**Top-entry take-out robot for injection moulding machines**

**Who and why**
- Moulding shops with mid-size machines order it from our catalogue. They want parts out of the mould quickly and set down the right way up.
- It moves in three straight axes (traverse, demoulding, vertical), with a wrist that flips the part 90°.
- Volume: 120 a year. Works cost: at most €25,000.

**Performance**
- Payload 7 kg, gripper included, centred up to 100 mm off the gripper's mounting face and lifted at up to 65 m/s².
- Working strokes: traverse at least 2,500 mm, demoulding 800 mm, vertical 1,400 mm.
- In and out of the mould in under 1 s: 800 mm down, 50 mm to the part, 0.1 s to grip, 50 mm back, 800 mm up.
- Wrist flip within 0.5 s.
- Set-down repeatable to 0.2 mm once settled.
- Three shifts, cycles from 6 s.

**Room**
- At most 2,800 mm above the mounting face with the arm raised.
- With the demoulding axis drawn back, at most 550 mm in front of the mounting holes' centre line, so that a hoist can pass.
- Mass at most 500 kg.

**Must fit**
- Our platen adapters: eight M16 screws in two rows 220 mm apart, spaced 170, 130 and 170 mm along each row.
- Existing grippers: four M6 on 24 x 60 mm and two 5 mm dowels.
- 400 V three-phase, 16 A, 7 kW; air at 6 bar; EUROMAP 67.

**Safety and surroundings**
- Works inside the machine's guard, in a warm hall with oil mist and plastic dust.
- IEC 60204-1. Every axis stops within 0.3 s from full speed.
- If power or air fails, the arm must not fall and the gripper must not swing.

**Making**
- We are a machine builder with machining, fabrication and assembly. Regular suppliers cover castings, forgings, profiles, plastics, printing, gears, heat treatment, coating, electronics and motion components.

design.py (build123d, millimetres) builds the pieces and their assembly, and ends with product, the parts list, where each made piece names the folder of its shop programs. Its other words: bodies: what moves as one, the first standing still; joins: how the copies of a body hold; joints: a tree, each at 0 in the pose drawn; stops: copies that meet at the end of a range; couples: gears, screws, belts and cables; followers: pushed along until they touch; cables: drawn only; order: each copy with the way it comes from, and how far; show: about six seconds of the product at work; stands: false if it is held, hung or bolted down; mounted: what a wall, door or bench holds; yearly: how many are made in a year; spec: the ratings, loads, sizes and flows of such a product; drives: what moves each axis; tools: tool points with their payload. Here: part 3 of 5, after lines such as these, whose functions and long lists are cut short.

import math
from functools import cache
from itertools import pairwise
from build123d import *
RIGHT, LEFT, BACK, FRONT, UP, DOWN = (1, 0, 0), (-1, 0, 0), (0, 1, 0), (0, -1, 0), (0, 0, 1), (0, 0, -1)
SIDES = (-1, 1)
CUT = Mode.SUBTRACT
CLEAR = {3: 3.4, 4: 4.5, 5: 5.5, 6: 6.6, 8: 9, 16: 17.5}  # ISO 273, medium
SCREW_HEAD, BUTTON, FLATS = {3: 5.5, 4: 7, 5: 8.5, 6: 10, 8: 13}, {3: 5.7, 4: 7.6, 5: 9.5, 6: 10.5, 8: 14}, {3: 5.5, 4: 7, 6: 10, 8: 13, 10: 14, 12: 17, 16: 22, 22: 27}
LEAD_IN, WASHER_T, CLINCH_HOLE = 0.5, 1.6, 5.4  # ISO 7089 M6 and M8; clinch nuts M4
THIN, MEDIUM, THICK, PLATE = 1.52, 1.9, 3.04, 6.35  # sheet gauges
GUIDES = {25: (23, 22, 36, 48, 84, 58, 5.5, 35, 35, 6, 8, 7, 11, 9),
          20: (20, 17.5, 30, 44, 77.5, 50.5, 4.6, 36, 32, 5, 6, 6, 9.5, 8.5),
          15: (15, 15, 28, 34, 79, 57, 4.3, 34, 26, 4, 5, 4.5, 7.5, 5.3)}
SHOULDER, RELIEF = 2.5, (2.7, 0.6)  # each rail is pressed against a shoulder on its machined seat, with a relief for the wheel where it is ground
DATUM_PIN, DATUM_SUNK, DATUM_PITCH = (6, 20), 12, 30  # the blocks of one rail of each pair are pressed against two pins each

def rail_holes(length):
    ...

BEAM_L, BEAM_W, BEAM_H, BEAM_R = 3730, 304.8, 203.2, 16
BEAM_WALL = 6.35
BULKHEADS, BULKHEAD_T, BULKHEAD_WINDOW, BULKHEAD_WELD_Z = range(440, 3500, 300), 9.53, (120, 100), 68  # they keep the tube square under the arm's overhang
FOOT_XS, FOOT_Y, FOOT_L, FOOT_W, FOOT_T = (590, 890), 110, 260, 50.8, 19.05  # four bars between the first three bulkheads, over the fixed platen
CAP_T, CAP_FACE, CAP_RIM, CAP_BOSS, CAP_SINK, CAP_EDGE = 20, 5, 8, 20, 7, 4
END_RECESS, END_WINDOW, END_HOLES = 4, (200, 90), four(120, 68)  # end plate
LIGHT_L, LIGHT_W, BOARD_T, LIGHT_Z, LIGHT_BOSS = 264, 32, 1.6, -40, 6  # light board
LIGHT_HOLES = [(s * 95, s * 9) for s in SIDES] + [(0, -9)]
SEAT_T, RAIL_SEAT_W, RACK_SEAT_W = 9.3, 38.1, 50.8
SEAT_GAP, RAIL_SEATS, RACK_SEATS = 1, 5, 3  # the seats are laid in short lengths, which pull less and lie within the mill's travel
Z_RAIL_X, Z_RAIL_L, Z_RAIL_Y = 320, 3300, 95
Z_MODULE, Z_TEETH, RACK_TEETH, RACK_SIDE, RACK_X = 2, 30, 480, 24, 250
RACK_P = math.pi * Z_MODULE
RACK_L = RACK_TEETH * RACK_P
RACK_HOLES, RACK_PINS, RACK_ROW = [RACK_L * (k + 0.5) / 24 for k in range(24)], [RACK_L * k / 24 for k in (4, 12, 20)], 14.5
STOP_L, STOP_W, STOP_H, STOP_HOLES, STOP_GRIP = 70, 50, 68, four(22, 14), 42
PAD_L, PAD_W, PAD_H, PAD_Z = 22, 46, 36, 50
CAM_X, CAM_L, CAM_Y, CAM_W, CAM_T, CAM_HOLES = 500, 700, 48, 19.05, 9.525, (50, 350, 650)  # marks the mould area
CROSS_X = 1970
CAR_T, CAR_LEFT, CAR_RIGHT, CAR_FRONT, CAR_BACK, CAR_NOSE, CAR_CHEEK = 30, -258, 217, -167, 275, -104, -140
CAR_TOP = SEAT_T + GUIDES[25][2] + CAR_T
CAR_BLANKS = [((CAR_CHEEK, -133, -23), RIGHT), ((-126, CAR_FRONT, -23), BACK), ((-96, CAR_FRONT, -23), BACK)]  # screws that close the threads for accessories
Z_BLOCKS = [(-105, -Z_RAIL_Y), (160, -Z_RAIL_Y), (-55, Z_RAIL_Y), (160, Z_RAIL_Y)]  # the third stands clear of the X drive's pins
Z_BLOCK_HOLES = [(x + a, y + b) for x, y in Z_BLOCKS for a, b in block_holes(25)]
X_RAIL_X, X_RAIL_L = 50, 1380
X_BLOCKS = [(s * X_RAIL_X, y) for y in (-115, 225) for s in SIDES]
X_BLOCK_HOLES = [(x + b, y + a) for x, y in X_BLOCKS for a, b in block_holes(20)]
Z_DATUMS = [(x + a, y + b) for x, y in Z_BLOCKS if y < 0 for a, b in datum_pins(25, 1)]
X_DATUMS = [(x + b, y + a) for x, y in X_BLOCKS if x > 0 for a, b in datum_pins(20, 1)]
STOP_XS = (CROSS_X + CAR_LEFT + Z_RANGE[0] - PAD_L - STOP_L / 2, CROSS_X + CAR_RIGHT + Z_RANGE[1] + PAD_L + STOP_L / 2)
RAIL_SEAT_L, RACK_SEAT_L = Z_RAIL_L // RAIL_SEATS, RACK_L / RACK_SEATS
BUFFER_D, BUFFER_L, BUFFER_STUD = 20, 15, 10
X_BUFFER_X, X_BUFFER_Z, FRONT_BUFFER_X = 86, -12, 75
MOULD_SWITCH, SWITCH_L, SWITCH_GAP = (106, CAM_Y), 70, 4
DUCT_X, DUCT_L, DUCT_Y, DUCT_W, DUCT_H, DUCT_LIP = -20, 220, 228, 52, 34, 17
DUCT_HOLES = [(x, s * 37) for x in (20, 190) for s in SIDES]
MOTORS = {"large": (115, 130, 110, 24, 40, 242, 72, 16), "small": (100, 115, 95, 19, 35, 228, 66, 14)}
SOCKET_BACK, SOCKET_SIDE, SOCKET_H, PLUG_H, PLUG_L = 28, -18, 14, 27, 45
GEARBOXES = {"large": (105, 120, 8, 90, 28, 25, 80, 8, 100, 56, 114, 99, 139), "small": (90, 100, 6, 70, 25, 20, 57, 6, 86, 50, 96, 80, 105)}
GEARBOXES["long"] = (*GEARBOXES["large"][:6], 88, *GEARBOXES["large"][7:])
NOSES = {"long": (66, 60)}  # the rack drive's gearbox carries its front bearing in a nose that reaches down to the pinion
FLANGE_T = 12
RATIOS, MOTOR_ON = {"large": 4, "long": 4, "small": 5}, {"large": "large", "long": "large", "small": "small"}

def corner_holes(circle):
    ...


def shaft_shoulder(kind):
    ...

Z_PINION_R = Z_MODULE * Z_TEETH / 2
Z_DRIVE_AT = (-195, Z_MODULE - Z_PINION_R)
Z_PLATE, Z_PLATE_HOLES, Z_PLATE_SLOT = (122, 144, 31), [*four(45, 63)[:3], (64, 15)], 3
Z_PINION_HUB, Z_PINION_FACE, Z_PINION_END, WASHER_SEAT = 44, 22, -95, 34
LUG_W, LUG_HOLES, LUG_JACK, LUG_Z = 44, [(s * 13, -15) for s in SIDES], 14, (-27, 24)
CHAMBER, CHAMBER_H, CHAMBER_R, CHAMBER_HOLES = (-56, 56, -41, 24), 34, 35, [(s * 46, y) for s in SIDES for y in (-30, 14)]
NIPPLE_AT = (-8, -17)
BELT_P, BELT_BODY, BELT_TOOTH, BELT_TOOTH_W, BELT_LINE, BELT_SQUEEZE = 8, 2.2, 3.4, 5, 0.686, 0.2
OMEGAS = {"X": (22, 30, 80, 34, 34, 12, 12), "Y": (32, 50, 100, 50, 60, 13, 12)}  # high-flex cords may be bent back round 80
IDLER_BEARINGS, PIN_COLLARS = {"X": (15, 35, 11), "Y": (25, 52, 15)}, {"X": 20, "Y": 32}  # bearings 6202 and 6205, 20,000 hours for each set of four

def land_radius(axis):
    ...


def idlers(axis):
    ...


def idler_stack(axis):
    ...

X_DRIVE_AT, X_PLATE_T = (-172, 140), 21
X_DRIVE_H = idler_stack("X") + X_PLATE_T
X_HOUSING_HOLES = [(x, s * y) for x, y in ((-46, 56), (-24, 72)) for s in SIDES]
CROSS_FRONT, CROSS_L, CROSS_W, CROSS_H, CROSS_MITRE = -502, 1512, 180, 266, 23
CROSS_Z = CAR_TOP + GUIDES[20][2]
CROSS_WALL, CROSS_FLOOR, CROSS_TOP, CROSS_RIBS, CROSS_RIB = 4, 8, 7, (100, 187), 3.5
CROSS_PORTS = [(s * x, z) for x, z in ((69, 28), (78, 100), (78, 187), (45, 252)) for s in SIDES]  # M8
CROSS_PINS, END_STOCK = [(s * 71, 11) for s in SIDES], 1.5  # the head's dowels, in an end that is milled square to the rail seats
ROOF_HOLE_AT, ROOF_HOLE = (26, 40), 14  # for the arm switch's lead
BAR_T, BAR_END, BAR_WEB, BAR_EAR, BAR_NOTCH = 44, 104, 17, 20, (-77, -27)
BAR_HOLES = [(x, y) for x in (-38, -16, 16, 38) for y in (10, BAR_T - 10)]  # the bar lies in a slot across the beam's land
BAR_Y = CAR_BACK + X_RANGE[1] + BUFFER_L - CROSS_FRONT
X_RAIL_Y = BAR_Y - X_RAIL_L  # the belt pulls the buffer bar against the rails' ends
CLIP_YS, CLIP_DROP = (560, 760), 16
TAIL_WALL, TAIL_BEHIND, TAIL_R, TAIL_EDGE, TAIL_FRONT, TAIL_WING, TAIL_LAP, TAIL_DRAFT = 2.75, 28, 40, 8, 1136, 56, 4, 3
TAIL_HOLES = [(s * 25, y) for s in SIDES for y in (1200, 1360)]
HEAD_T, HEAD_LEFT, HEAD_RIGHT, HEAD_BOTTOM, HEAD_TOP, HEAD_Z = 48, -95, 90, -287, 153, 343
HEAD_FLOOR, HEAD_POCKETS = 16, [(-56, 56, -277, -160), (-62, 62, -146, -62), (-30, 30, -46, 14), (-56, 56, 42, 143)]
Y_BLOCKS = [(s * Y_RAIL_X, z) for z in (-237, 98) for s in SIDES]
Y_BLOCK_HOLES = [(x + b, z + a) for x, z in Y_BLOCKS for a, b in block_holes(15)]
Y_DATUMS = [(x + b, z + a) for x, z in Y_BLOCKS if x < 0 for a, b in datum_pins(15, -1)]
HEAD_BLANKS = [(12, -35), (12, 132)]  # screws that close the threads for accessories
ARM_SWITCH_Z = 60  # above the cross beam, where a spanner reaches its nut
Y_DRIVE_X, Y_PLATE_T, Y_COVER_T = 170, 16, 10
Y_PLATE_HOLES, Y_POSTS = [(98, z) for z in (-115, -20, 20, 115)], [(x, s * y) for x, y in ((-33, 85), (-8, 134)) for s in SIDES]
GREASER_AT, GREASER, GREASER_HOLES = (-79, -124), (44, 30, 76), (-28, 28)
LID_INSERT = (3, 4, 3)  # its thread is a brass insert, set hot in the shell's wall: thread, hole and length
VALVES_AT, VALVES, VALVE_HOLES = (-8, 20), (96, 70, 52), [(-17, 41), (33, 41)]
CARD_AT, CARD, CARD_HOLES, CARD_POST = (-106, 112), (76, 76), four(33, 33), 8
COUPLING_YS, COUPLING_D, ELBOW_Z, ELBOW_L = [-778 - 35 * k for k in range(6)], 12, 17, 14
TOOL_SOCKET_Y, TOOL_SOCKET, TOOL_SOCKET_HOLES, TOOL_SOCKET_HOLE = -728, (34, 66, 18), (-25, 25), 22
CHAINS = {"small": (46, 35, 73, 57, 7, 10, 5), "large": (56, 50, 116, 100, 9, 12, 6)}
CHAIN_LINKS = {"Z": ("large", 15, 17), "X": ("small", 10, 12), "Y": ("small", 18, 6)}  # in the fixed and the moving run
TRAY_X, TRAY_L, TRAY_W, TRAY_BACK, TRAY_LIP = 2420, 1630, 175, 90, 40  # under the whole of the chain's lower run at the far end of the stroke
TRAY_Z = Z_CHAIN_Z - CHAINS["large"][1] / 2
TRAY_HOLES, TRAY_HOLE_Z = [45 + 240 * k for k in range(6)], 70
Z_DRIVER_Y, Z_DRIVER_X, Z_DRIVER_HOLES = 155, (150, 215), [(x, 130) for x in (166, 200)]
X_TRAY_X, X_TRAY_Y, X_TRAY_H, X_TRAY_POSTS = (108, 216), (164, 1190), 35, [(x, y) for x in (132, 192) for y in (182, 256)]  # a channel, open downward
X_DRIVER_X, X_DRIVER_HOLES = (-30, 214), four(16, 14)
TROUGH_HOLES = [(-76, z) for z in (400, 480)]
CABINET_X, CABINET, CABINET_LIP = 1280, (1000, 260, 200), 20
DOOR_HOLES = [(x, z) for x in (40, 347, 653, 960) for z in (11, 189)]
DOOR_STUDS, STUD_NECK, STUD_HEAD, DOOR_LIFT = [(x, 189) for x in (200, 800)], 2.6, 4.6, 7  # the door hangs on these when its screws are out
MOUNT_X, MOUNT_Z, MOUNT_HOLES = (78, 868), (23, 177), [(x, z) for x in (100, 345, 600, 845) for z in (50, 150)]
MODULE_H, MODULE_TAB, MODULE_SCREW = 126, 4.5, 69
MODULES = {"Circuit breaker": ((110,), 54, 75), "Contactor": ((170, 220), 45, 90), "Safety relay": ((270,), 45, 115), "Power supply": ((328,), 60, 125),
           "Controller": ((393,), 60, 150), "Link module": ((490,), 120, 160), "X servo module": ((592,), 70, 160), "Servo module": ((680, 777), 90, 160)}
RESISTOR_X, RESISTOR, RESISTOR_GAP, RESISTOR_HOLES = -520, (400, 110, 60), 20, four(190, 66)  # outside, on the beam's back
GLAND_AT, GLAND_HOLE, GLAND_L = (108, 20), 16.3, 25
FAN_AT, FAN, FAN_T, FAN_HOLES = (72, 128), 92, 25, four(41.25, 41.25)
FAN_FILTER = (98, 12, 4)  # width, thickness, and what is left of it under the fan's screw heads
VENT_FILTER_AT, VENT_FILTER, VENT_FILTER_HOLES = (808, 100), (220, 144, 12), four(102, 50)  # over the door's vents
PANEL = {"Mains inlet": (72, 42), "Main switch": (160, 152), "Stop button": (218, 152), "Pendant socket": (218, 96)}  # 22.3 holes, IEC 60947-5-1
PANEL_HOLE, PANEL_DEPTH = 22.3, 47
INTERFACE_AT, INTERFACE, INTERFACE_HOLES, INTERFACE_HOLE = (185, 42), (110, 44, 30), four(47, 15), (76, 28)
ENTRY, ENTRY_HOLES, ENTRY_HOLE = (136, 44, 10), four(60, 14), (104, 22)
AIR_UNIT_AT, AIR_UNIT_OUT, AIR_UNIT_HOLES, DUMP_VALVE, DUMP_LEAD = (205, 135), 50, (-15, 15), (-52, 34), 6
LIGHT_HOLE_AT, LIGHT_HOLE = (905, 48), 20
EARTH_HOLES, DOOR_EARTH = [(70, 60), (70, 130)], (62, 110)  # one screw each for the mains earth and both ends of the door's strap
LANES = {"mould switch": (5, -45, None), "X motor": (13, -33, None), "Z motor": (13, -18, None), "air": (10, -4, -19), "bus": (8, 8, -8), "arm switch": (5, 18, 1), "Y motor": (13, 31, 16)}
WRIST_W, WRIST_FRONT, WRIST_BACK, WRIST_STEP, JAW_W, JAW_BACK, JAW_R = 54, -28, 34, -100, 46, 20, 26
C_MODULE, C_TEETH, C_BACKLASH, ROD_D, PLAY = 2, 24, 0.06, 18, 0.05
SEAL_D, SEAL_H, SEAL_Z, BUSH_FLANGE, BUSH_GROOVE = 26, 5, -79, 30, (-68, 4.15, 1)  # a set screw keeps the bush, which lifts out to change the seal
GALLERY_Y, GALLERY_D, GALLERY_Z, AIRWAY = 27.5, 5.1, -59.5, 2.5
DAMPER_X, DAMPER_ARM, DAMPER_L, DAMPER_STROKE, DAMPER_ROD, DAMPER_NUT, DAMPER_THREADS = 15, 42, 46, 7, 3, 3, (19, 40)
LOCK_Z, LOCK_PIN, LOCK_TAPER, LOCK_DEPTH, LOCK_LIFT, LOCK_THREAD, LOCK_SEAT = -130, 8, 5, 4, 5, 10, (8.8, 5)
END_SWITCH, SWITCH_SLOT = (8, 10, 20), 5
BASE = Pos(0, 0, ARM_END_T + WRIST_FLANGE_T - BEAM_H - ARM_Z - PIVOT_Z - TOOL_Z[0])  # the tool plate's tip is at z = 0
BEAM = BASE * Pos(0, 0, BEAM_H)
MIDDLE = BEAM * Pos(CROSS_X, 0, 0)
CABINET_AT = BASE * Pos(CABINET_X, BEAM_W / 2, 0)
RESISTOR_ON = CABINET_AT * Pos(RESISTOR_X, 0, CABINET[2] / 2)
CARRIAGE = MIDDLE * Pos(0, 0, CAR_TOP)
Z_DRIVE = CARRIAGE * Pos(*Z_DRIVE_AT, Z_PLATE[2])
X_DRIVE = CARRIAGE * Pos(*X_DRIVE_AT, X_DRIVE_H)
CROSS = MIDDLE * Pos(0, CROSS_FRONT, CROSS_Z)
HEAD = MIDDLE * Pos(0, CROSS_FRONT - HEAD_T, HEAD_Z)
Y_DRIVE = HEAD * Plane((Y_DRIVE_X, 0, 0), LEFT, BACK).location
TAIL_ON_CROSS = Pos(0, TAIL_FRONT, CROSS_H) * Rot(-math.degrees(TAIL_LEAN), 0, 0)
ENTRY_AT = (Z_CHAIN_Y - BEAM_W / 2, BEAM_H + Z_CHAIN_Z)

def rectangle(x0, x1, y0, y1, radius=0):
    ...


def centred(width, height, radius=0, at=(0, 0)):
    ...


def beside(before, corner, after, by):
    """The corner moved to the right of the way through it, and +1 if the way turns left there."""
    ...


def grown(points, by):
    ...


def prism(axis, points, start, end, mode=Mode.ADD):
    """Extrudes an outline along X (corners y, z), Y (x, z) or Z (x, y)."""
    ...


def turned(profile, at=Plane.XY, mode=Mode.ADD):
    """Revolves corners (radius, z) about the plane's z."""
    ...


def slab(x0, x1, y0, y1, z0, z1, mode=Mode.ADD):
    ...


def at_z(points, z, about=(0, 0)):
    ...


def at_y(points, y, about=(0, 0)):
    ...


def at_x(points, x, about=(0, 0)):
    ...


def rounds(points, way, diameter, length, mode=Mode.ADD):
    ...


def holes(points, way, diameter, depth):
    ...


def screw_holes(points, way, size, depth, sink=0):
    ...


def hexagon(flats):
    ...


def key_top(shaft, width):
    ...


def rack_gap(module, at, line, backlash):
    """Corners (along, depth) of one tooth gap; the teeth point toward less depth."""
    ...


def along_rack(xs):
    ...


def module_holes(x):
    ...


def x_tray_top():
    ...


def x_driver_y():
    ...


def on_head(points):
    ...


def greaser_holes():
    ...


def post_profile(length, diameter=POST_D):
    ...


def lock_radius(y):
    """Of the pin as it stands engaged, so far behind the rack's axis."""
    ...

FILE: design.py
def make_rack():
    teeth = [(min(max(x, 0), RACK_L), y) for k in range(RACK_TEETH + 1) for x, y in rack_gap(Z_MODULE, k * RACK_P, Z_MODULE, 0.06)]
    with BuildPart() as rack:
        prism("Z", [(0, RACK_SIDE), *teeth[1:-1], (RACK_L, RACK_SIDE)], 0, RACK_SIDE)
        screw_holes([(x, RACK_ROW, RACK_SIDE) for x in RACK_HOLES], DOWN, 6, RACK_SIDE, 7)
        holes([(x, RACK_ROW, 0) for x in RACK_PINS], UP, 5, RACK_SIDE)
    return rack.part


def keyway(shaft, width, low, high, play, mode):
    slab(0, key_top(shaft, width) + play, -width / 2, width / 2, low, high, mode)


def make_motor(size):
    flange, circle, spigot, shaft, _, length, cap, cap_h = MOTORS[size]
    side, flute = flange / 2, circle / 8 ** 0.5 - 9
    quarter = [(side, -flute + 3, 3), (side, flute - 3, 3), (flute, flute, 7)]
    with BuildPart() as motor:
        prism("Z", centred(flange, flange, 6), 0, FLANGE_T)
        prism("Z", [(*tuple(Vector(x, y).rotate(Axis.Z, a))[:2], r) for a in (0, 90, 180, 270) for x, y, r in quarter], FLANGE_T, length)
        turned([(0, length), (cap / 2, length), (cap / 2, length + cap_h, 3), (0, length + cap_h)])  # encoder
        rounds([(0, 0, 0)], DOWN, spigot, 3)
        rounds([(side, SOCKET_SIDE, length - SOCKET_BACK)], RIGHT, 26, SOCKET_H - 10)
        rounds([(side, SOCKET_SIDE, length - SOCKET_BACK)], RIGHT, 23, SOCKET_H + 8)  # hybrid socket M23
        screw_holes(at_z(corner_holes(circle), 0), UP, 8, FLANGE_T)
        holes([(0, 0, -3)], UP, shaft + 0.1, length)
    return motor.part


def make_rotor(size):
    _, _, _, shaft, end, length = MOTORS[size][:6]
    with BuildPart() as rotor:
        turned([(0, -end), (shaft / 2 - 1, -end), (shaft / 2, 1 - end), (shaft / 2, length - 4), (0, length - 4)])
        keyway(shaft, GEARBOXES[size][7], 4 - end, -8, 0, Mode.ADD)
    return rotor.part


def make_motor_plug():
    """z out of the socket; the cable leaves along x."""
    with BuildPart() as plug:
        turned([(0, 8), (11.5, 8), (11.5, 0), (13.5, 0), (13.5, PLUG_H, 4), (0, PLUG_H)])
        turned([(0, 12), (11, 12), (11, PLUG_L - 8), (9, PLUG_L), (0, PLUG_L)], Plane((0, 0, PLUG_H / 2), z_dir=RIGHT))
    return plug.part


def hub_diameter(size):
    return GEARBOXES[size][5] + 10


def gear_split(size):
    """Where the input hub ends and the planet carrier begins."""
    return GEARBOXES[size][12] - MOTORS[MOTOR_ON[size]][4] - 6


def make_gearbox(size):
    flange, circle, screw, pilot, pilot_l, _, _, _, neck, neck_h, ring, ring_h, length = GEARBOXES[size]
    face, motor_circle, spigot, shaft = MOTORS[MOTOR_ON[size]][:4]
    with BuildPart() as gearbox:
        turned([(0, -pilot_l), (pilot / 2 - 1, -pilot_l), (pilot / 2 - 0.01, 1 - pilot_l), (pilot / 2 - 0.01, 0), (neck / 2, 0), (neck / 2, neck_h), (ring / 2, neck_h + 3), (ring / 2, ring_h), (0, ring_h)])
        if size in NOSES:
            rounds([(0, 0, 0)], DOWN, *NOSES[size])
        prism("Z", centred(flange, flange, 6), 0, FLANGE_T)
        prism("Z", centred(face, face, 6), ring_h, length)
        screw_holes(at_z(corner_holes(circle), 0), UP, screw, FLANGE_T)
        holes(at_z(corner_holes(motor_circle), length), DOWN, 8, 16)
        holes([(0, 0, length)], DOWN, spigot + 0.04, 3.5)
        holes([(0, 0, length)], DOWN, shaft + 8, 6)
        holes([(0, 0, length - 6)], DOWN, hub_diameter(size) + 0.1, length - shaft_shoulder(size))
    return gearbox.part


def make_gearbox_input(size):
    (shaft, end), key, top = MOTORS[MOTOR_ON[size]][3:5], GEARBOXES[size][7], GEARBOXES[size][12]
    with BuildPart() as hub:
        rounds([(0, 0, top - 6.1)], DOWN, hub_diameter(size), top - 6.2 - gear_split(size))
        holes([(0, 0, top)], DOWN, shaft, end + 1)
        keyway(shaft, key, top - end, top, 0.2, CUT)
    return hub.part


def make_gearbox_output(size):
    (shaft, end, key), shoulder = GEARBOXES[size][5:8], shaft_shoulder(size)
    r, collar = shaft / 2 - 0.01, hub_diameter(size) / 2  # pinion and pulleys slide on by hand, so that no force goes through the bearings
    with BuildPart() as output:
        turned([(0, -end), (r - 1, -end), (r, 1 - end), (r, shoulder), (collar, shoulder), (collar, gear_split(size)), (0, gear_split(size))])
        keyway(shaft, key - 0.02, 3 - end, shoulder - 3, 0, Mode.ADD)
        holes([(0, 0, -end)], UP, 8, 19)
    return output.part


def pulley_faces(axis, size):
    top = shaft_shoulder(size)
    return top - OMEGAS[axis][1] - 8, top


def make_pulley(axis, size):
    (shaft, end, key), land, (low, top) = GEARBOXES[size][5:8], land_radius(axis), pulley_faces(axis, size)
    with BuildPart() as pulley:
        turned([(shaft / 2, top), (land + 4, top), (land + 4, top - 1.5), (land, top - 1.5), (land, low + 1.5), (land + 4, low + 1.5), (land + 4, low),
                (WASHER_SEAT / 2, low), (WASHER_SEAT / 2, -end - 0.5), (shaft / 2, -end - 0.5)])
        with BuildSketch(Plane.XY.offset(low + 1.5)):
            with PolarLocations(land, OMEGAS[axis][0]):
                SlotOverall(2 * BELT_TOOTH + 0.4, BELT_TOOTH_W + 0.3)
        extrude(amount=top - low - 3, mode=CUT)
        keyway(shaft, key, low, top, 0.2, CUT)
    return pulley.part


def make_belt_run(axis, teeth):
    """x out of the anchors' toothed faces, y along it."""
    root, tip, half, back = BELT_TOOTH_W / 2, BELT_TOOTH_W / 4, OMEGAS[axis][1] / 2, BELT_BODY + BELT_SQUEEZE
    face = [(x, k * BELT_P + y) for k in range(1, teeth) for x, y in ((0, -root), (-BELT_TOOTH, -tip), (-BELT_TOOTH, tip), (0, root))]
    with BuildPart() as belt:
        prism("Z", [(back, 0), (0, 0), *face, (0, teeth * BELT_P), (back, teeth * BELT_P)], -half, half)
    return belt.part


def make_belt_wrap(axis):
    """The length that lies round the idlers and the pulley, without its teeth."""
    _, width, idler, distance = OMEGAS[axis][:4]
    land, (_, across) = land_radius(axis), idlers(axis)[1]
    with BuildPart() as wrap:
        with BuildSketch(Plane.XY.offset(-width / 2)):
            for grow, mode in ((BELT_BODY, Mode.ADD), (0, CUT)):
                Circle(land + grow, mode=mode)
                Rectangle(distance, 2 * (land + grow), align=(Align.MIN, Align.CENTER), mode=mode)
            for s in SIDES:
                with BuildSketch(mode=Mode.PRIVATE) as bend:
                    Circle(idler / 2 + BELT_BODY)
                    Circle(idler / 2, mode=CUT)
                    Rectangle(idler / 2 - BELT_SQUEEZE, idler, align=(Align.MIN, Align.MAX if s > 0 else Align.MIN), mode=Mode.INTERSECT)
                add(Pos(distance, s * across) * bend.sketch)
        extrude(amount=width)
    return wrap.part


def chain_pins(axis):
    """x along the fixed run, z toward the moving one."""
    size, first, last = CHAIN_LINKS[axis]
    pitch, bend = CHAINS[size][0], CHAINS[size][4]
    pins = [(0, 0)]
    for turn in [0] * first + [k * math.pi / bend for k in range(1, bend)] + [math.pi] * last:
        pins.append((pins[-1][0] + pitch * math.cos(turn), pins[-1][1] + pitch * math.sin(turn)))
    return pins


def make_chain(axis):
    size, first, last = CHAIN_LINKS[axis]
    pitch, height, width, inside = CHAINS[size][:4]
    pins = chain_pins(axis)
    line = [(-pitch, 0), pins[0], *pins[first:-last], pins[-1], (pins[-1][0] - pitch, pins[-1][1])]
    edge = lambda by: [beside(*line[k - 1:k + 2], by)[:2] for k in range(1, len(line) - 1)]
    links = [Pos((a[0] + b[0]) / 2, 0, (a[1] + b[1]) / 2) * Rot(0, -math.degrees(math.atan2(b[1] - a[1], b[0] - a[0])), 0) for a, b in zip(pins, pins[1:])]
    with BuildPart() as chain:
        for s in SIDES:
            prism("Y", edge(height / 2) + edge(-height / 2)[::-1], s * inside / 2, s * width / 2)
        with Locations(*[link * Pos(0, 0, s * (height / 2 - 2)) for link in links for s in SIDES]):
            Box(0.46 * pitch, inside, 4)
        for s in SIDES:
            holes(at_y(pins[1:-1], s * width / 2), (0, -s, 0), 0.3 * height, 1.5)
    return chain.part


def cheek_screws(size):
    pitch, height = CHAINS[size][:2]
    return [(s * pitch / 4, 0, -height / 2) for s in SIDES]


def make_cheek(size):
    """A side of the chain's end bracket."""
    pitch, height, _, _, _, width, screw = CHAINS[size]
    with BuildPart() as cheek:
        Box(pitch, width, height)
        holes(cheek_screws(size), UP, screw, height)
    return cheek.part


def make_pad():
    with BuildPart() as pad:
        prism("Z", centred(PAD_W, PAD_H, 3), 0, PAD_L)
        rounds([(0, 0, 0)], DOWN, 8, 12)
    return pad.part


def make_buffer():
    with BuildPart() as buffer:
        turned([(0, -BUFFER_STUD), (3, -BUFFER_STUD), (3, 0), (BUFFER_D / 2, 0), (BUFFER_D / 2, BUFFER_L, 2), (0, BUFFER_L)])
    return buffer.part


def make_proximity_switch():
    with BuildPart() as switch:
        rounds([(0, 0, 0)], UP, 12, SWITCH_L)
    return switch.part


def make_end_switch():
    with BuildPart() as switch:
        prism("X", centred(*END_SWITCH[1:], 1.5), 0, END_SWITCH[0])
        with BuildSketch(Plane.YZ):
            SlotCenterToCenter(SWITCH_SLOT, CLEAR[3], rotation=90)
        extrude(amount=END_SWITCH[0], mode=CUT)
    return switch.part


def make_lock():
    bore = LOCK_PIN / 2 + 0.02
    with BuildPart() as lock:
        turned([(bore, -LOCK_THREAD), (7, -LOCK_THREAD), (7, 0), (9, 0), (9, 12), (14, 12), (14, 32, 4), (0, 32), (0, 23 + LOCK_LIFT), (11.05, 23 + LOCK_LIFT), (11.05, 16), (bore, 16)])
    return lock.part


def make_lock_plunger():
    tip = ROD_D / 2 - LOCK_DEPTH
    with BuildPart() as plunger:
        turned([(0, tip - JAW_BACK), (lock_radius(tip), tip - JAW_BACK), (LOCK_PIN / 2, LEAD_IN - LOCK_THREAD), (LOCK_PIN / 2, 18), (11, 18), (11, 23), (0, 23)])
    return plunger.part


def make_damper():
    """z out of its stop collar."""
    bore = DAMPER_ROD / 2 + 0.02
    with BuildPart() as damper:
        turned([(0, -DAMPER_L), (4.4, -DAMPER_L), (5, 0.6 - DAMPER_L), (5, -0.6), (4.4, 0), (bore, 0), (bore, -12), (3.02, -12), (3.02, -17 - DAMPER_STROKE), (0, -17 - DAMPER_STROKE)])
    return damper.part


def make_damper_plunger():
    with BuildPart() as plunger:
        turned([(0, -16), (3, -16), (3, -12), (DAMPER_ROD / 2, -12), (DAMPER_ROD / 2, DAMPER_STROKE, 1), (0, DAMPER_STROKE)])
    return plunger.part

def make_fitting():
    with BuildPart() as fitting:
        turned([(1.25, -4), (2.5, -4), (2.5, 0), (4.9, 0), (4.9, 14.5), (4, 14.5), (4, 16.7), (2.1, 16.7), (2.1, 1.7), (1.25, 1.7)])
        prism("Z", hexagon(10), 0, 4)
        holes([(0, 0, 0)], UP, AIRWAY, 4)
    return fitting.part


def make_nipple():
    with BuildPart() as nipple:
        turned([(0, -5.5), (3, -5.5), (3, 3), (2.45, 4.4), (2.45, 5.8), (3.25, 6.8), (3.25, 7.9), (1.6, 10.5), (0, 10.5)])
        prism("Z", hexagon(7), 0, 3)
    return nipple.part


def make_greaser():
    width, depth, height = GREASER
    with BuildPart() as greaser:
        prism("Y", centred(width, height, 3), -depth, 0)
        rounds([(-width / 2, -depth / 2, z) for z in (-27, -9, 9, 27)], LEFT, 11, 5)
        screw_holes([(0, 0, z) for z in GREASER_HOLES], FRONT, 5, depth)
    return greaser.part


def make_p_clip():
    """x out of the wall, the screw at the origin."""
    with BuildPart() as clip:
        rounds([(9, -6, -CLIP_DROP)], BACK, 18, 12)
        slab(0, 1.8, -6, 6, -CLIP_DROP, 6)
        holes([(9, -6, -CLIP_DROP)], BACK, 13, 12)
        screw_holes([(0, 0, 0)], RIGHT, 4, 1.8)
    return clip.part


def make_module(name):
    _, width, depth = MODULES[name]
    with BuildPart() as module:
        prism("Y", centred(width, MODULE_H, 2), 0, depth - 12)
        for s in SIDES:  # plug-in terminals
            prism("Y", centred(width - 6, 40, 1, (0, s * 36)), depth - 12, depth)
        prism("Y", centred(width - 4, 2 * MODULE_SCREW + 12, 3), 0, MODULE_TAB)
        screw_holes([(0, 0, s * MODULE_SCREW) for s in SIDES], BACK, 4, MODULE_TAB)
    return module.part


def make_resistor():
    (length, height, depth), (x, z) = RESISTOR, RESISTOR_HOLES[-1]
    with BuildPart() as resistor:
        prism("X", rectangle(RESISTOR_GAP, RESISTOR_GAP + depth - 14, -height / 2, height / 2, 3), -length / 2, length / 2)
        with Locations(*[(0, RESISTOR_GAP + depth - 7, 12 * k) for k in range(-4, 5)]):  # fins
            Box(length, 14, 3)
        for s in SIDES:
            slab(s * (x - 10), s * (x + 10), 0, THICK, -z - 10, z + 10)
            slab(s * (x - 10), s * (x + 10), 0, RESISTOR_GAP, -height / 3, height / 3)
        screw_holes(at_y(RESISTOR_HOLES, 0), BACK, 6, THICK)
    return resistor.part


def make_gland():
    with BuildPart() as gland:
        turned([(4.5, -8), (8, -8), (8, 7), (10.6, 7), (10.6, GLAND_L, 5), (4.5, GLAND_L)])
        prism("Z", hexagon(19), 0, 3.5)
        holes([(0, 0, 0)], UP, 9, 3.5)
    return gland.part


def make_door_stud():
    """z out of the sheet."""
    back, neck = -THIN - 0.5, THIN + 0.3
    with BuildPart() as stud:
        turned([(0, back), (3.2, back), (3.2, -THIN), (CLINCH_HOLE / 2, -THIN), (CLINCH_HOLE / 2, 0), (STUD_NECK / 2, 0), (STUD_NECK / 2, neck), (STUD_HEAD / 2, neck), (STUD_HEAD / 2, neck + 1), (0, neck + 1)])
    return stud.part


def make_panel_device(name):
    """z out of the wall; the body behind it is as slim as its thread."""
    outside = {"Mains inlet": [(16, 0), (16, 8), (13, 8), (13, 30, 2), (0, 30)], "Pendant socket": [(15, 0), (15, 4), (11.5, 4), (11.5, 20, 1), (0, 20)],
               "Main switch": [(24, 0), (24, 6, 2), (15, 6), (15, 14, 2), (0, 14)],
               "Stop button": [(14.75, 0), (14.75, 11), (9, 11), (9, 20), (20, 20), (20, 39, 9), (0, 39)]}[name]
    with BuildPart() as device:
        turned([(0, -PANEL_DEPTH), (11, -PANEL_DEPTH), (11, 0), *outside])
        if name == "Main switch":
            prism("Z", centred(38, 9, 3), 6, 28)
    return device.part


def make_interface():
    with BuildPart() as interface:
        prism("X", centred(*INTERFACE[:2], 4), -INTERFACE[2], 0)
        prism("X", grown(centred(*INTERFACE_HOLE, 3), -0.5), 0, 14)
        prism("X", centred(*INTERFACE_HOLE, 3), -INTERFACE[2], -12, CUT)
        holes(at_x(INTERFACE_HOLES, 0), LEFT, 4, 12)
    return interface.part


def make_fan():
    with BuildPart() as fan:
        prism("X", centred(FAN, FAN, 4), 0, FAN_T)
        holes([(0, 0, 0)], RIGHT, FAN - 4, FAN_T)
        rounds([(0, 0, 0)], RIGHT, 37, FAN_T)
        slab(FAN_T - 3, FAN_T, -2, 2, -FAN / 2, FAN / 2)
        slab(FAN_T - 3, FAN_T, -FAN / 2, FAN / 2, -2, 2)
        with Locations(*[Rot(k * 360 / 7, 0, 0) * Pos(11, 0, 29) * Rot(0, 0, 40) for k in range(7)]):
            Box(1.2, 22, 26)
        screw_holes(at_x(FAN_HOLES, 0), RIGHT, 4, FAN_T)
    return fan.part


def make_fan_filter():
    width, thick, grip = FAN_FILTER
    with BuildPart() as cover:
        prism("X", centred(width, width, 4), -thick, 0)
        holes([(-thick, 0, 0)], RIGHT, 86, 2)
        screw_holes(at_x(FAN_HOLES, -thick), RIGHT, 4, thick, thick - grip)
    return cover.part


def make_vent_filter():
    width, height, thick = VENT_FILTER
    with BuildPart() as cover:
        prism("Y", centred(width, height, 4), 0, thick)
        prism("Y", centred(width - 30, height - 14, 3), thick - 2, thick, CUT)
        holes(at_y(VENT_FILTER_HOLES, 0), BACK, 4, 10)
    return cover.part


def make_entry_plate():
    with BuildPart() as plate:
        prism("X", centred(*ENTRY[:2], 5), 0, ENTRY[2])
        for name, (diameter, lane, _) in LANES.items():
            holes([(0, lane, 0)], RIGHT, DUMP_LEAD if name == "air" else diameter, ENTRY[2])
        holes(at_x(ENTRY_HOLES, 0), RIGHT, 4, ENTRY[2])
    return plate.part


def make_air_unit():
    """Filter, regulator, and the dump valve with its coil."""
    with BuildPart() as unit:
        prism("X", centred(44, 40, 3), 0, AIR_UNIT_OUT)
        prism("X", rectangle(DUMP_VALVE[0], -22, -15, DUMP_VALVE[1] + 14, 3), 8, AIR_UNIT_OUT - 8)
        turned([(0, -100), (17, -100, 12), (17, -20), (13, -20), (13, 34), (15, 34), (15, 62, 3), (0, 62)], Plane((AIR_UNIT_OUT / 2, 0, 0)))
        turned([(5, 0), (8, 0), (8, 18), (5, 18)], Plane((AIR_UNIT_OUT / 2, 22, 0), z_dir=BACK))
        holes([(0, y, 0) for y in AIR_UNIT_HOLES], RIGHT, 4, 12)
    return unit.part


def make_earth_lug():
    with BuildPart() as lug:
        rounds([(0, 0, 0)], BACK, 12, 0.8)
        slab(-2.5, 2.5, 0, 0.8, 0, 16)
        rounds([(0, 2.7, 10)], UP, 5, 10)
        holes([(0, 0, 0)], BACK, 6.4, 0.8)
    return lug.part


def make_grommet(hole, through):
    r = hole / 2
    with BuildPart() as grommet:
        turned([(r - 3, 2), (r + 3, 2), (r + 3, 0), (r, 0), (r, -through), (r + 0.8, -through), (r - 1, -through - 3), (r - 3, -through - 3)])
    return grommet.part


def make_valve_terminal():
    width, height, depth = VALVES
    with BuildPart() as valves:
        prism("Z", centred(width, height, 2), 0, depth - 20)
        for k in range(8):  # six valves and two vacuum generators
            prism("Z", centred(10, height - 8, 1, (11.5 * (k - 3.5), 0)), depth - 20, depth)
        for x, y in VALVE_HOLES:
            prism("Z", centred(14, 16, 3, (x, y - 2)), 0, 5)
        screw_holes(at_z(VALVE_HOLES, 0), UP, 4, 5)
    return valves.part


def make_coupling():
    with BuildPart() as coupling:
        turned([(2.5, -8), (COUPLING_D / 2, -8), (COUPLING_D / 2, 0), (7, 0), (7, 7), (8, 7), (8, 18, 1), (4, 18), (4, 6), (2.5, 6)])
        prism("Z", hexagon(17), 0, 5)
        holes([(0, 0, 0)], UP, 5, 5)
    return coupling.part


def make_coupling_elbow():
    """Screws on from behind as the coupling's nut; the hose leaves along x."""
    with BuildPart() as elbow:
        prism("Z", hexagon(15), -8, 0)
        rounds([(0, 0, -8)], DOWN, 12, ELBOW_Z - 2)
        rounds([(0, 0, -ELBOW_Z)], RIGHT, 11, ELBOW_L)
        holes([(0, 0, 0)], DOWN, COUPLING_D, 7)
    return elbow.part


def make_tool_socket():
    width, height, depth = TOOL_SOCKET
    with BuildPart() as socket:
        prism("Z", centred(width, height, 3), 0, 4)
        prism("Z", centred(width, height - 26, 3), 4, depth)
        rounds([(0, 0, 0)], DOWN, TOOL_SOCKET_HOLE - 0.5, 20)
        prism("Z", centred(width - 10, height - 36, 2), depth - 8, depth, CUT)
        screw_holes([(0, y, 0) for y in TOOL_SOCKET_HOLES], UP, 3, 4)
    return socket.part


# Standard parts

def screw_sizes(name):
    kind, thread = name.rsplit(" M", 1)
    return kind, *map(int, thread.split("x"))


def make_screw(name):
    kind, size, length = screw_sizes(name)
    r, tip = size / 2, min(0.6, 0.12 * size)
    key = {3: 2.5, 4: 3, 5: 4, 6: 5, 8: 6}[size]
    head = {"Screw": [(r, 0), (SCREW_HEAD[size] / 2, 0), (SCREW_HEAD[size] / 2, 0.9 * size), (0.45 * SCREW_HEAD[size], size), (0, size)],
            "Button screw": [(r, 0), (BUTTON[size] / 2, 0), (BUTTON[size] / 2, 0.08 * size), (0.8 * size, 0.3 * size), (0.4 * size, 0.55 * size), (0, 0.55 * size)],
            "Countersunk screw": [(r, -0.62 * size), (1.12 * size, 0), (0, 0)], "Bolt": [(r, 0), (0, 0)], "Set screw": [(r, 0), (0, 0)]}[kind]
    with BuildPart() as screw:
        turned([(0, -length), (r - tip, -length), (r, tip - length), *head])
        if kind == "Bolt":
            prism("Z", hexagon(FLATS[size]), 0, 0.66 * size)
        else:
            prism("Z", hexagon(key if kind == "Screw" else 0.55 * size), head[-1][1] - 0.4 * size, head[-1][1], CUT)
    return screw.part


def make_tapping_screw():
    with BuildPart() as screw:
        turned([(0, -9.5), (0.3, -9.5), (1.45, -7.2), (1.45, 0), (2.75, 0), (2.75, 1.4), (1.8, 2.4), (0, 2.4)])
    return screw.part


def make_nut(size, height):
    with BuildPart() as nut:
        prism("Z", hexagon(FLATS[size]), 0, height)
        holes([(0, 0, 0)], UP, size, height)
    return nut.part


def make_ring(inside, outside, height):
    """Washers, dowels, magnets and the rings of bearings."""
    with BuildPart() as ring:
        turned(rectangle(inside / 2, outside / 2, 0, height))
    return ring.part


def make_dowel(diameter, length):
    with BuildPart() as dowel:
        turned(post_profile(length, diameter))
    return dowel.part


def make_clinch_nut():
    with BuildPart() as nut:
        turned([(2, -0.9), (2.7, -0.9), (2.7, 0), (3.95, 0), (3.95, 2), (2, 2)])
    return nut.part


def make_insert():
    thread, outside, length = LID_INSERT
    with BuildPart() as insert:
        turned(rectangle(thread / 2, outside / 2, -length, 0))
    return insert.part


def make_standoff():
    with BuildPart() as standoff:
        prism("Z", hexagon(5.5), 0, CARD_POST)
        rounds([(0, 0, 0)], DOWN, 3, 6)
        holes([(0, 0, CARD_POST)], DOWN, 3, 5.5)
    return standoff.part


def make_o_ring(bore, cord):
    with BuildPart() as ring:
        Torus((bore + cord) / 2, cord / 2)
    return ring.part


def make_rod_seal():
    r, out = ROD_D / 2, SEAL_D / 2
    with BuildPart() as seal:
        turned([(r + 0.2, 0), (out - 0.2, 0), (out + 0.3, 0.8 * SEAL_H), (out - 0.5, SEAL_H), (out - 1.2, SEAL_H), (r + 2, 0.55 * SEAL_H), (r + 1.2, SEAL_H), (r + 0.5, SEAL_H), (r - 0.3, 0.8 * SEAL_H)])
    return seal.part


# Assembly: each step places its copies on a body

PLACES, BODIES, JOINS = {}, {"frame": []}, []


def placed(name, piece):
    return [place * piece for place in PLACES[name]]


def point(frame, at=(0, 0, 0)):
    return [round(v, 4) for v in (frame * Pos(at)).position]


def heading(frame, way):
    return [round(b - a, 4) for a, b in zip(point(frame), point(frame, way))]


def spots(frame, points, way):
    return [frame * Plane(p, z_dir=way).location for p in points]


def put(body, name, *places):
    known = PLACES.setdefault(name, [])
    copies = [f"{name}-{len(known) + k + 1}" for k in range(len(places))]
    known += places
    BODIES.setdefault(body, []).extend(copies)
    return copies


def join(copies, to, how):
    JOINS.extend([copy, to, how] for copy in copies)
    return copies


def step(copies, way=None, travel=60):
    return {"put": copies, "from": list(way), "travel": travel} if way else {"put": copies}


def fit(body, name, places, way=None, travel=60):
    return step(put(body, name, *(places if isinstance(places, list) else [places])), way, travel)


def screws(body, name, frame, points, way):
    """Heads bear at the points, shanks point the way."""
    back = [-v for v in way]
    return fit(body, name, spots(frame, points, back), heading(frame, back), screw_sizes(name)[2] + 2)


def dowels(body, size, frame, points, way, keeper):
    """Pins pressed into the keeper: their inner ends lie at the points, and they stand out the way."""
    return step(join(put(body, "Dowel {}x{}".format(*size), *spots(frame, points, way)), keeper, "press"), heading(frame, way), size[1] + 5)


def group(name, steps, way, travel):
    return [{"group": name, "steps": steps}, step([f"@{name}"], way, travel)]


def threaded(copies):
    return {"put": copies, "in_place": "threaded"}


def rail(body, name, size, length, frame):
    """A rail along the frame's x, and its screws."""
    height, screw, sink = GUIDES[size][1], GUIDES[size][9], GUIDES[size][13]
    return [fit(body, name, frame, heading(frame, UP)),
            screws(body, f"Screw M{screw}x{25 if size == 25 else 16}", frame, [(x, 0, height - sink) for x in rail_holes(length)], DOWN)]


def end_cap(k, frame):
    cap, board = f"End cap-{k}", frame * Pos(0, LIGHT_Z, CAP_FACE + LIGHT_BOSS)
    inward, outward = heading(frame, UP), heading(frame, DOWN)
    return [*group(f"end cap {k}", [
        fit("frame", "End cap", frame),
        step(join(put("frame", "Lens", frame * Pos(0, 0, CAP_FACE), frame * Pos(0, 0, CAP_T) * Rot(0, 180, 0)), cap, "glue"), inward),
        fit("frame", "Light board", board, inward),
        fit("frame", "Tapping screw", spots(board, at_z(LIGHT_HOLES, BOARD_T), UP), inward, 10)], outward, 60),
        fit("frame", "Washer M6", spots(frame, at_z(END_HOLES, CAP_SINK), UP), outward, 15), screws("frame", "Screw M6x25", frame, at_z(END_HOLES, CAP_SINK), UP)]


CAPS = [BEAM * Plane((0, 0, -BEAM_H / 2), BACK, RIGHT).location, BEAM * Plane((BEAM_L, 0, -BEAM_H / 2), FRONT, LEFT).location]
EARTHS = [CABINET_AT * Pos(p) for p in at_y(EARTH_HOLES, THIN)]
DOOR_LUG = CABINET_AT * Pos(DOOR_EARTH[0], CABINET[1], DOOR_EARTH[1]) * Rot(180, 0, 0)
TRAY = BEAM * Pos(TRAY_X, BEAM_W / 2, TRAY_Z)


def traverse_beam():
    # The seats are stitch welded. The weldment is stress relieved and straightened to 1 mm, then stands on its foot while they are milled, ground and tapped.
    steps = [fit("frame", "Beam", BEAM)]
    for x in sorted([*BULKHEADS, *FOOT_XS], key=lambda x: abs(x - BEAM_L / 2)):
        inside = put("frame", "Foot", *[BASE * Pos(x, s * FOOT_Y, BEAM_WALL) for s in SIDES]) if x in FOOT_XS else put("frame", "Bulkhead", BEAM * Pos(x, 0, -BEAM_H / 2))
        steps.append(step(join(inside, "Beam-1", "weld"), LEFT if x < BEAM_L / 2 else RIGHT, min(x, BEAM_L - x) + FOOT_L / 2))
    rows = BEAM * Pos(Z_RAIL_X, -Z_RAIL_Y, 0), BEAM * Pos(Z_RAIL_X + Z_RAIL_L, Z_RAIL_Y, 0) * Rot(0, 0, 180)
    steps += [step(join(put("frame", name, *places), "Beam-1", "weld"), UP) for name, places in (
        ("Rail seat", [row * Pos(k * RAIL_SEAT_L, 0, 0) for row in rows for k in range(RAIL_SEATS)]),
        ("Rack seat", [BEAM * Pos(RACK_X + k * RACK_SEAT_L, 0, 0) for k in range(RACK_SEATS)]), ("Stop seat", [BEAM * Pos(x, 0, 0) for x in STOP_XS]))]
    steps += [step(join(put("frame", "End plate", cap * Pos(0, 0, CAP_T + END_RECESS)), "Beam-1", "weld"), heading(cap, DOWN)) for cap in CAPS]
    for s in SIDES:
        steps += rail("frame", "Z rail", 25, Z_RAIL_L, BEAM * Pos(Z_RAIL_X, s * Z_RAIL_Y, SEAT_T))
    return steps + [
        fit("frame", "Rack", BEAM * Pos(RACK_X, 0, SEAT_T), UP),
        screws("frame", "Screw M6x30", BEAM, at_z(along_rack(RACK_HOLES), SEAT_T + RACK_SIDE - 7), DOWN),
        *[step(join(put("frame", "Dowel", pin), f"Rack seat-{k}", "press"), UP) for k, pin in enumerate(spots(BEAM, at_z(along_rack(RACK_PINS), 1), UP), 1)],
        fit("frame", "Switch cam", BEAM * Pos(CAM_X, CAM_Y, 0), UP),
        screws("frame", "Countersunk screw M5x16", BEAM, [(CAM_X + x, CAM_Y, CAM_T) for x in CAM_HOLES], DOWN),
        *end_cap(1, CAPS[0]), *end_cap(2, CAPS[1]),
        fit("frame", "Z chain tray", TRAY, BACK),
        screws("frame", "Button screw M6x10", TRAY, [(x, MEDIUM, TRAY_HOLE_Z) for x in TRAY_HOLES], FRONT)]


def cabinet():
    (length, depth, _), at, plate = CABINET, CABINET_AT, THIN + PLATE
    fan, interface, entry, air = (at * Pos(x, *p) for x, p in ((THIN, FAN_AT), (0, INTERFACE_AT), (length, ENTRY_AT), (length, AIR_UNIT_AT)))
    nuts = lambda row, sheet: step(join(put("frame", "Clinch nut", *spots(at, at_y(row, depth - THIN), FRONT)), sheet, "press"), FRONT, 10)
    case = [fit("frame", "Cabinet", at), nuts(DOOR_HOLES[1::2], "Cabinet-1"),
            step(join(put("frame", "Door stud", *spots(at, at_y(DOOR_STUDS, depth), BACK)), "Cabinet-1", "press"), FRONT, 10),
            step(join(put("frame", "Cabinet floor", at), "Cabinet-1", "weld"), DOWN), nuts(DOOR_HOLES[::2], "Cabinet floor-1"),
            step(join(put("frame", "Panel wall", at), "Cabinet-1", "weld"), LEFT), step(join(put("frame", "Entry wall", at * Pos(length - THIN, 0, 0)), "Cabinet-1", "weld"), RIGHT),
            fit("frame", "Fan", fan, RIGHT), fit("frame", "Fan filter", fan * Pos(-THIN, 0, 0), LEFT),
            screws("frame", "Button screw M4x35", fan, at_x(FAN_HOLES, -THIN - FAN_FILTER[2]), RIGHT),
            fit("frame", "Nut M4", spots(fan, at_x(FAN_HOLES, FAN_T), RIGHT), RIGHT, 15),
            *[fit("frame", name, spots(at, at_x([p], 0), LEFT), LEFT) for name, p in PANEL.items()],
            fit("frame", "Panel nut", spots(at, at_x(PANEL.values(), THIN), RIGHT), RIGHT),
            fit("frame", "Gland", spots(at, at_x([GLAND_AT], 0), LEFT), LEFT, 20), fit("frame", "Gland nut", spots(at, at_x([GLAND_AT], THIN), RIGHT), RIGHT, 20),
            fit("frame", "Machine interface", interface, LEFT), screws("frame", "Button screw M4x10", interface, at_x(INTERFACE_HOLES, THIN), LEFT),
            fit("frame", "Entry plate", entry, RIGHT), screws("frame", "Button screw M4x10", entry, at_x(ENTRY_HOLES, -THIN), RIGHT),
            fit("frame", "Air unit", air, RIGHT), screws("frame", "Button screw M4x10", air, [(-THIN, y, 0) for y in AIR_UNIT_HOLES], RIGHT)]
    join(["Panel wall-1", "Entry wall-1"], "Cabinet floor-1", "weld")
    return [*group("cabinet", case, BACK, 200),
            fit("frame", "Mounting plate", at * Pos(0, THIN, 0), BACK, 280), screws("frame", "Countersunk screw M6x16", at, at_y(MOUNT_HOLES, plate), FRONT),
            fit("frame", "Earth lug", [earth * Rot(0, 180, 0) for earth in EARTHS], BACK, 280), screws("frame", "Screw M6x10", at, at_y(EARTH_HOLES, THIN + 0.8), FRONT),
            fit("frame", "Grommet", spots(at, at_y([LIGHT_HOLE_AT], THIN), BACK), BACK, 20),
            *[fit("frame", name, [at * Pos(x, plate, CABINET[2] / 2) for x in xs], BACK, 280) for name, (xs, _, _) in MODULES.items()],
            screws("frame", "Screw M4x10", at, at_y([p for xs, _, _ in MODULES.values() for x in xs for p in module_holes(x)], plate + MODULE_TAB), FRONT),
            fit("frame", "Braking resistor", RESISTOR_ON, BACK), screws("frame", "Screw M6x10", RESISTOR_ON, at_y(RESISTOR_HOLES, THICK), FRONT),
            {"group": "door", "steps": [fit("frame", "Cabinet door", at * Pos(0, depth, 0)), screws("frame", "Button screw M6x10", DOOR_LUG, [(0, -THIN, 0)], BACK),
                                        fit("frame", "Earth lug", DOOR_LUG, FRONT, 15), fit("frame", "Nut M6", spots(DOOR_LUG, [(0, 0.8, 0)], BACK), FRONT, 15),
                                        fit("frame", "Vent filter", at * Pos(VENT_FILTER_AT[0], depth + THIN, VENT_FILTER_AT[1]), BACK),
                                        screws("frame", "Button screw M4x10", at, at_y(VENT_FILTER_HOLES, depth, VENT_FILTER_AT), BACK)]},
            {"put": ["@door"], "path": [[0, 0, DOOR_LIFT], [0, 60, 0]]},
            screws("frame", "Button screw M4x6", at, at_y(DOOR_HOLES, depth + THIN), FRONT)]


def carriage():
    at, chamber, duct = CARRIAGE, CARRIAGE * Pos(*Z_DRIVE_AT, -CAR_T), CARRIAGE * Pos(DUCT_X, DUCT_Y, -CAR_T)
    bench = [fit("carriage", "Carriage", at),
             dowels("carriage", DATUM_PIN, at, at_z(X_DATUMS, -DATUM_SUNK), UP, "Carriage-1"), dowels("carriage", DATUM_PIN, at, at_z(Z_DATUMS, DATUM_SUNK - CAR_T), DOWN, "Carriage-1"),
             *[screws("carriage", "Button screw M5x10", at, [p], way) for p, way in CAR_BLANKS],
             fit("carriage", "X block", [at * Plane((x, y, GUIDES[20][2]), BACK, DOWN).location for x, y in X_BLOCKS], UP),
             screws("carriage", "Screw M5x25", at, at_z(X_BLOCK_HOLES, 10 - CAR_T), UP),
             fit("carriage", "Cable duct", duct, DOWN), screws("carriage", "Button screw M5x10", duct, at_z(DUCT_HOLES, -THIN), UP),
             fit("carriage", "Grease chamber", chamber, DOWN), screws("carriage", "Screw M5x30", chamber, at_z(CHAMBER_HOLES, 12 - CHAMBER_H), UP),
             fit("carriage", "Grease nipple", spots(chamber, at_x([NIPPLE_AT], CHAMBER[0]), LEFT), LEFT, 15),
             fit("carriage", "Buffer", spots(at, [(s * FRONT_BUFFER_X, CAR_FRONT, X_BUFFER_Z) for s in SIDES], FRONT), FRONT, 20),
             step(join(put("carriage", "X idler pin", *spots(at, at_z(idlers("X"), 0, X_DRIVE_AT), UP)), "Carriage-1", "press"), UP)]
    stops = [BEAM * Pos(x, 0, SEAT_T) * Rot(0, 0, turn) for x, turn in zip(STOP_XS, (0, 180))]
    steps = [*[fit("carriage", "Z block", MIDDLE * Pos(x, y, SEAT_T), LEFT if x < 0 else RIGHT, 1700) for x, y in Z_BLOCKS],
             *group("carriage", bench, UP, 100), screws("carriage", "Screw M6x30", at, at_z(Z_BLOCK_HOLES, -7), DOWN),
             fit("carriage", "Proximity switch", MIDDLE * Pos(*MOULD_SWITCH, CAM_T + SWITCH_GAP), UP, 80), fit("carriage", "Switch nut", at * Pos(*MOULD_SWITCH, 0), UP, 20)]
    for k, stop in enumerate(stops, 1):
        steps += [*group(f"stop {k}", [fit("frame", "Z stop", stop), fit("frame", "Stop pad", stop * Plane((STOP_L / 2, 0, PAD_Z), BACK, RIGHT).location, heading(stop, RIGHT), 20)], UP, 60),
                  screws("frame", "Screw M8x55", stop, at_z(STOP_HOLES, STOP_GRIP), DOWN)]
    return steps


def gearbox(axis, body, size, frame, wheel, turn=0):
    """A gearbox with its pinion or pulley."""
    name, out, spin, down = size.capitalize(), f"{axis} output", frame * Rot(0, 0, turn), heading(frame, DOWN)
    seat = -GEARBOXES[size][6] - 0.5 - THICK
    unit, hub = put(body, f"{name} gearbox", frame) + put(f"{axis} rotor", f"{name} gearbox input", frame) + put(out, f"{name} gearbox output", spin), put(out, wheel, spin)
    # Pinion and pulleys are keyed and bonded with high-strength anaerobic retaining compound, which takes up their play; the end screw clamps each to its shoulder
    return [step(unit), step(join(hub, unit[-1], "glue"), down), fit(out, "Shaft washer", spin * Pos(0, 0, seat), down),
            screws(out, "Button screw M8x20" if size in NOSES else "Screw M8x20", spin, [(0, 0, seat)], UP)]


def motor_at(size, frame, socket):
    return frame * Pos(0, 0, GEARBOXES[size][12]) * Rot(0, 0, socket)


def motor_socket(size):
    return MOTORS[size][0] / 2 + SOCKET_H, SOCKET_SIDE, MOTORS[size][5] - SOCKET_BACK


def plug_at(size, frame, socket, lead):
    return motor_at(size, frame, socket) * Plane(motor_socket(MOTOR_ON[size]), lead, RIGHT).location


# Gearbox, its flange, where the socket looks, where the plug's cable leaves
DRIVES = {"Z": ("long", Z_DRIVE, 0, BACK), "X": ("small", X_DRIVE, 90, DOWN), "Y": ("large", Y_DRIVE, -90, UP)}


def motor(axis, body):
    size, frame, socket, _ = DRIVES[axis]
    name, (_, circle, screw), at, plug = MOTOR_ON[size].capitalize(), GEARBOXES[size][:3], motor_at(size, frame, socket), plug_at(*DRIVES[axis])
    bolts = [{"put": put(body, f"Bolt M{screw}x25", frame * Pos(x, y, FLANGE_T)), "path": [heading(frame, (0, 0, 26)), heading(frame, (0, y * 0.8, 0)), heading(frame, (0, 0, 500))]}
             for x, y in corner_holes(circle)]
    stator, plugs = put(body, f"{name} motor", at), put(body, "Motor plug", plug)
    return [*bolts, step(stator + put(f"{axis} rotor", f"{name} rotor", motor_at(size, frame, 0)), heading(frame, UP)),
            screws(body, "Screw M8x25", at, at_z(corner_holes(MOTORS[MOTOR_ON[size]][1]), FLANGE_T), DOWN), step(plugs, heading(plug, UP), 10)]


def idler(axis, k, body, frame):
    """The frame stands on the pin's foot."""
    (width, collar), deep, name = OMEGAS[axis][4:6], IDLER_BEARINGS[axis][2], {"X": "Idler", "Y": "Y idler"}[axis]
    spin, up, down = f"{axis} idler {k}", heading(frame, UP), heading(frame, DOWN)
    wheel = put(spin, f"{axis} idler", frame * Pos(0, 0, collar))
    bearings = [step(join(put(spin, f"{name} bearing outer ring", at), wheel[0], "press") + put(body, f"{name} bearing inner ring", at), way, 20)
                for at, way in ((frame * Pos(0, 0, collar), down), (frame * Pos(0, 0, collar + width - deep), up))]
    sleeve = fit(body, f"{axis} idler sleeve", frame * Pos(0, 0, collar + deep), up)
    return [*group(spin, [step(wheel), bearings[0], sleeve, bearings[1]], up, 90), fit(body, f"{name} ring", frame * Pos(0, 0, collar + width), up, 20)]


Z_PINION_TURN = 90 + math.degrees((CROSS_X + Z_DRIVE_AT[0] - RACK_X) % RACK_P / Z_PINION_R)


def carriage_drives():
    lug, plate = CARRIAGE * Pos(Z_DRIVE_AT[0], CAR_NOSE, 0), Z_DRIVE_AT[1] - Z_PLATE[1] / 2 - CAR_NOSE
    steps = [fit("carriage", "Z drive plate", Z_DRIVE, UP), fit("carriage", "Washer M8", spots(Z_DRIVE, at_z(Z_PLATE_HOLES, 0), UP), UP, 10),
             screws("carriage", "Screw M8x45", Z_DRIVE, at_z(Z_PLATE_HOLES, WASHER_T), DOWN),
             fit("carriage", "Jack lug", lug, FRONT), screws("carriage", "Screw M6x16", lug, at_y(LUG_HOLES, -PLATE), BACK),
             fit("carriage", "Nut M6", spots(lug, [(0, -PLATE, LUG_JACK)], FRONT), FRONT, 10), screws("carriage", "Bolt M6x20", lug, [(0, plate - 20, LUG_JACK)], BACK),
             *group("Z gearbox", gearbox("Z", "carriage", "long", Z_DRIVE, "Z pinion", Z_PINION_TURN), UP, 110), *motor("Z", "carriage")]
    for k, at in enumerate(idlers("X"), 1):
        steps += idler("X", k, "carriage", X_DRIVE * Pos(*at, -X_DRIVE_H))
    return steps + [fit("carriage", "X housing", X_DRIVE, UP), fit("carriage", "X drive plate", X_DRIVE, UP),
                    screws("carriage", "Screw M8x80", X_DRIVE, at_z(X_HOUSING_HOLES, -9), DOWN), screws("carriage", "Screw M8x20", X_DRIVE, at_z(idlers("X"), -9), DOWN),
                    *group("X gearbox", gearbox("X", "carriage", "small", X_DRIVE, "X pulley"), UP, 80), *motor("X", "carriage"),
                    fit("carriage", "Z chain driver", CARRIAGE, UP), screws("carriage", "Screw M6x16", CARRIAGE, at_z(Z_DRIVER_HOLES, PLATE), DOWN),
                    fit("carriage", "Tray post", spots(CARRIAGE, at_z(X_TRAY_POSTS, 0), UP), UP),
                    fit("carriage", "X chain tray", CARRIAGE, UP), screws("carriage", "Screw M8x75", CARRIAGE, at_z(X_TRAY_POSTS, x_tray_top()), DOWN)]


CLIPS = [CROSS * Pos(CROSS_W / 2, y, CROSS_RIBS[1] - 20) for y in CLIP_YS]


def cross_beam():
    bar, driver = CROSS * Pos(0, BAR_Y, 0), CROSS * Pos(0, x_driver_y(), CROSS_H)
    bench = [fit("cross beam", "Cross beam", CROSS), dowels("cross beam", DATUM_PIN, CROSS, at_y(CROSS_PINS, DATUM_SUNK), FRONT, "Cross beam-1")]
    for s in SIDES:
        bench += rail("cross beam", "X rail", 20, X_RAIL_L, CROSS * Plane((s * X_RAIL_X, X_RAIL_Y, 0), BACK, DOWN).location)
    return [*group("cross beam", bench, FRONT, 1250),
            fit("cross beam", "Buffer bar", bar, DOWN), screws("cross beam", "Screw M6x25", bar, at_z(BAR_HOLES, -BAR_WEB), UP),
            fit("cross beam", "Buffer", spots(bar, [(s * X_BUFFER_X, 0, CAR_TOP + X_BUFFER_Z - CROSS_Z) for s in SIDES], FRONT), FRONT, 20),
            fit("cross beam", "Tail", CROSS * TAIL_ON_CROSS, heading(TAIL_ON_CROSS, UP), 250), screws("cross beam", "Button screw M5x10", CROSS, at_z(TAIL_HOLES, CROSS_H + TAIL_WALL), DOWN),
            fit("cross beam", "X chain driver", driver, UP), screws("cross beam", "Button screw M5x10", driver, at_z(X_DRIVER_HOLES, THICK), DOWN),
            fit("cross beam", "Roof grommet", CROSS * Pos(*ROOF_HOLE_AT, CROSS_H), UP, 20),
            fit("cross beam", "P-clip", CLIPS, RIGHT), screws("cross beam", "Button screw M4x6", Location(), [point(clip, (1.8, 0, 0)) for clip in CLIPS], LEFT)]


ARM_SWITCH = HEAD * Plane((0, SHOULDER + THICK + SWITCH_GAP - GUIDES[15][2], ARM_SWITCH_Z), z_dir=BACK).location
GREASER_ON = HEAD * Pos(GREASER_AT[0], 0, GREASER_AT[1])

def head():
    body, far = "cross beam", -Y_PLATE_T - idler_stack("Y")
    feet = spots(Y_DRIVE, at_z(idlers("Y"), -Y_PLATE_T), DOWN)
    bench = [fit(body, "Head", HEAD), dowels(body, DATUM_PIN, HEAD, at_y(Y_DATUMS, DATUM_SUNK), FRONT, "Head-1"),
             screws(body, "Button screw M6x10", HEAD, at_x(HEAD_BLANKS, HEAD_LEFT), RIGHT),
             fit(body, "Y block", [HEAD * Plane((x, -GUIDES[15][2], z), UP, BACK).location for x, z in Y_BLOCKS], FRONT),
             screws(body, "Screw M4x20", HEAD, at_y(Y_BLOCK_HOLES, HEAD_FLOOR), FRONT),
             fit(body, "Proximity switch", ARM_SWITCH, BACK, 80), fit(body, "Switch nut", spots(HEAD, [(0, HEAD_FLOOR, ARM_SWITCH_Z)], BACK), BACK)]
    steps = [*group("head", bench, FRONT, 60), screws(body, "Screw M8x60", HEAD, at_y(on_head(CROSS_PORTS), 9), BACK),
             fit(body, "Grease distributor", GREASER_ON, FRONT), screws(body, "Screw M5x40", HEAD, at_y(greaser_holes(), -GREASER[1]), BACK),
             fit(body, "Y drive plate", Y_DRIVE, FRONT), screws(body, "Screw M8x25", Y_DRIVE, at_z(Y_PLATE_HOLES, 6 - Y_PLATE_T), UP),
             step(join(put(body, "Y idler pin", *feet), "Y drive plate-1", "press"), FRONT),
             fit(body, "Drive post", spots(Y_DRIVE, at_z(Y_POSTS, -Y_PLATE_T), DOWN), FRONT), screws(body, "Screw M8x30", Y_DRIVE, at_z(Y_POSTS, 0), DOWN),
             *group("Y gearbox", gearbox("Y", body, "large", Y_DRIVE, "Y pulley"), BACK, 100), *motor("Y", body)]
    for k, foot in enumerate(feet, 1):
        steps += idler("Y", k, body, foot)
    return steps + [fit(body, "Y front plate", Y_DRIVE * Pos(0, 0, far), FRONT),
                    screws(body, "Countersunk screw M8x25", Y_DRIVE, at_z(Y_POSTS, far - Y_COVER_T), UP), screws(body, "Screw M8x20", Y_DRIVE, at_z(idlers("Y"), far - Y_COVER_T), UP),
                    fit(body, "Y chain trough", MIDDLE, BACK), screws(body, "Screw M6x12", MIDDLE, at_y(TROUGH_HOLES, CROSS_FRONT + THICK), FRONT)]
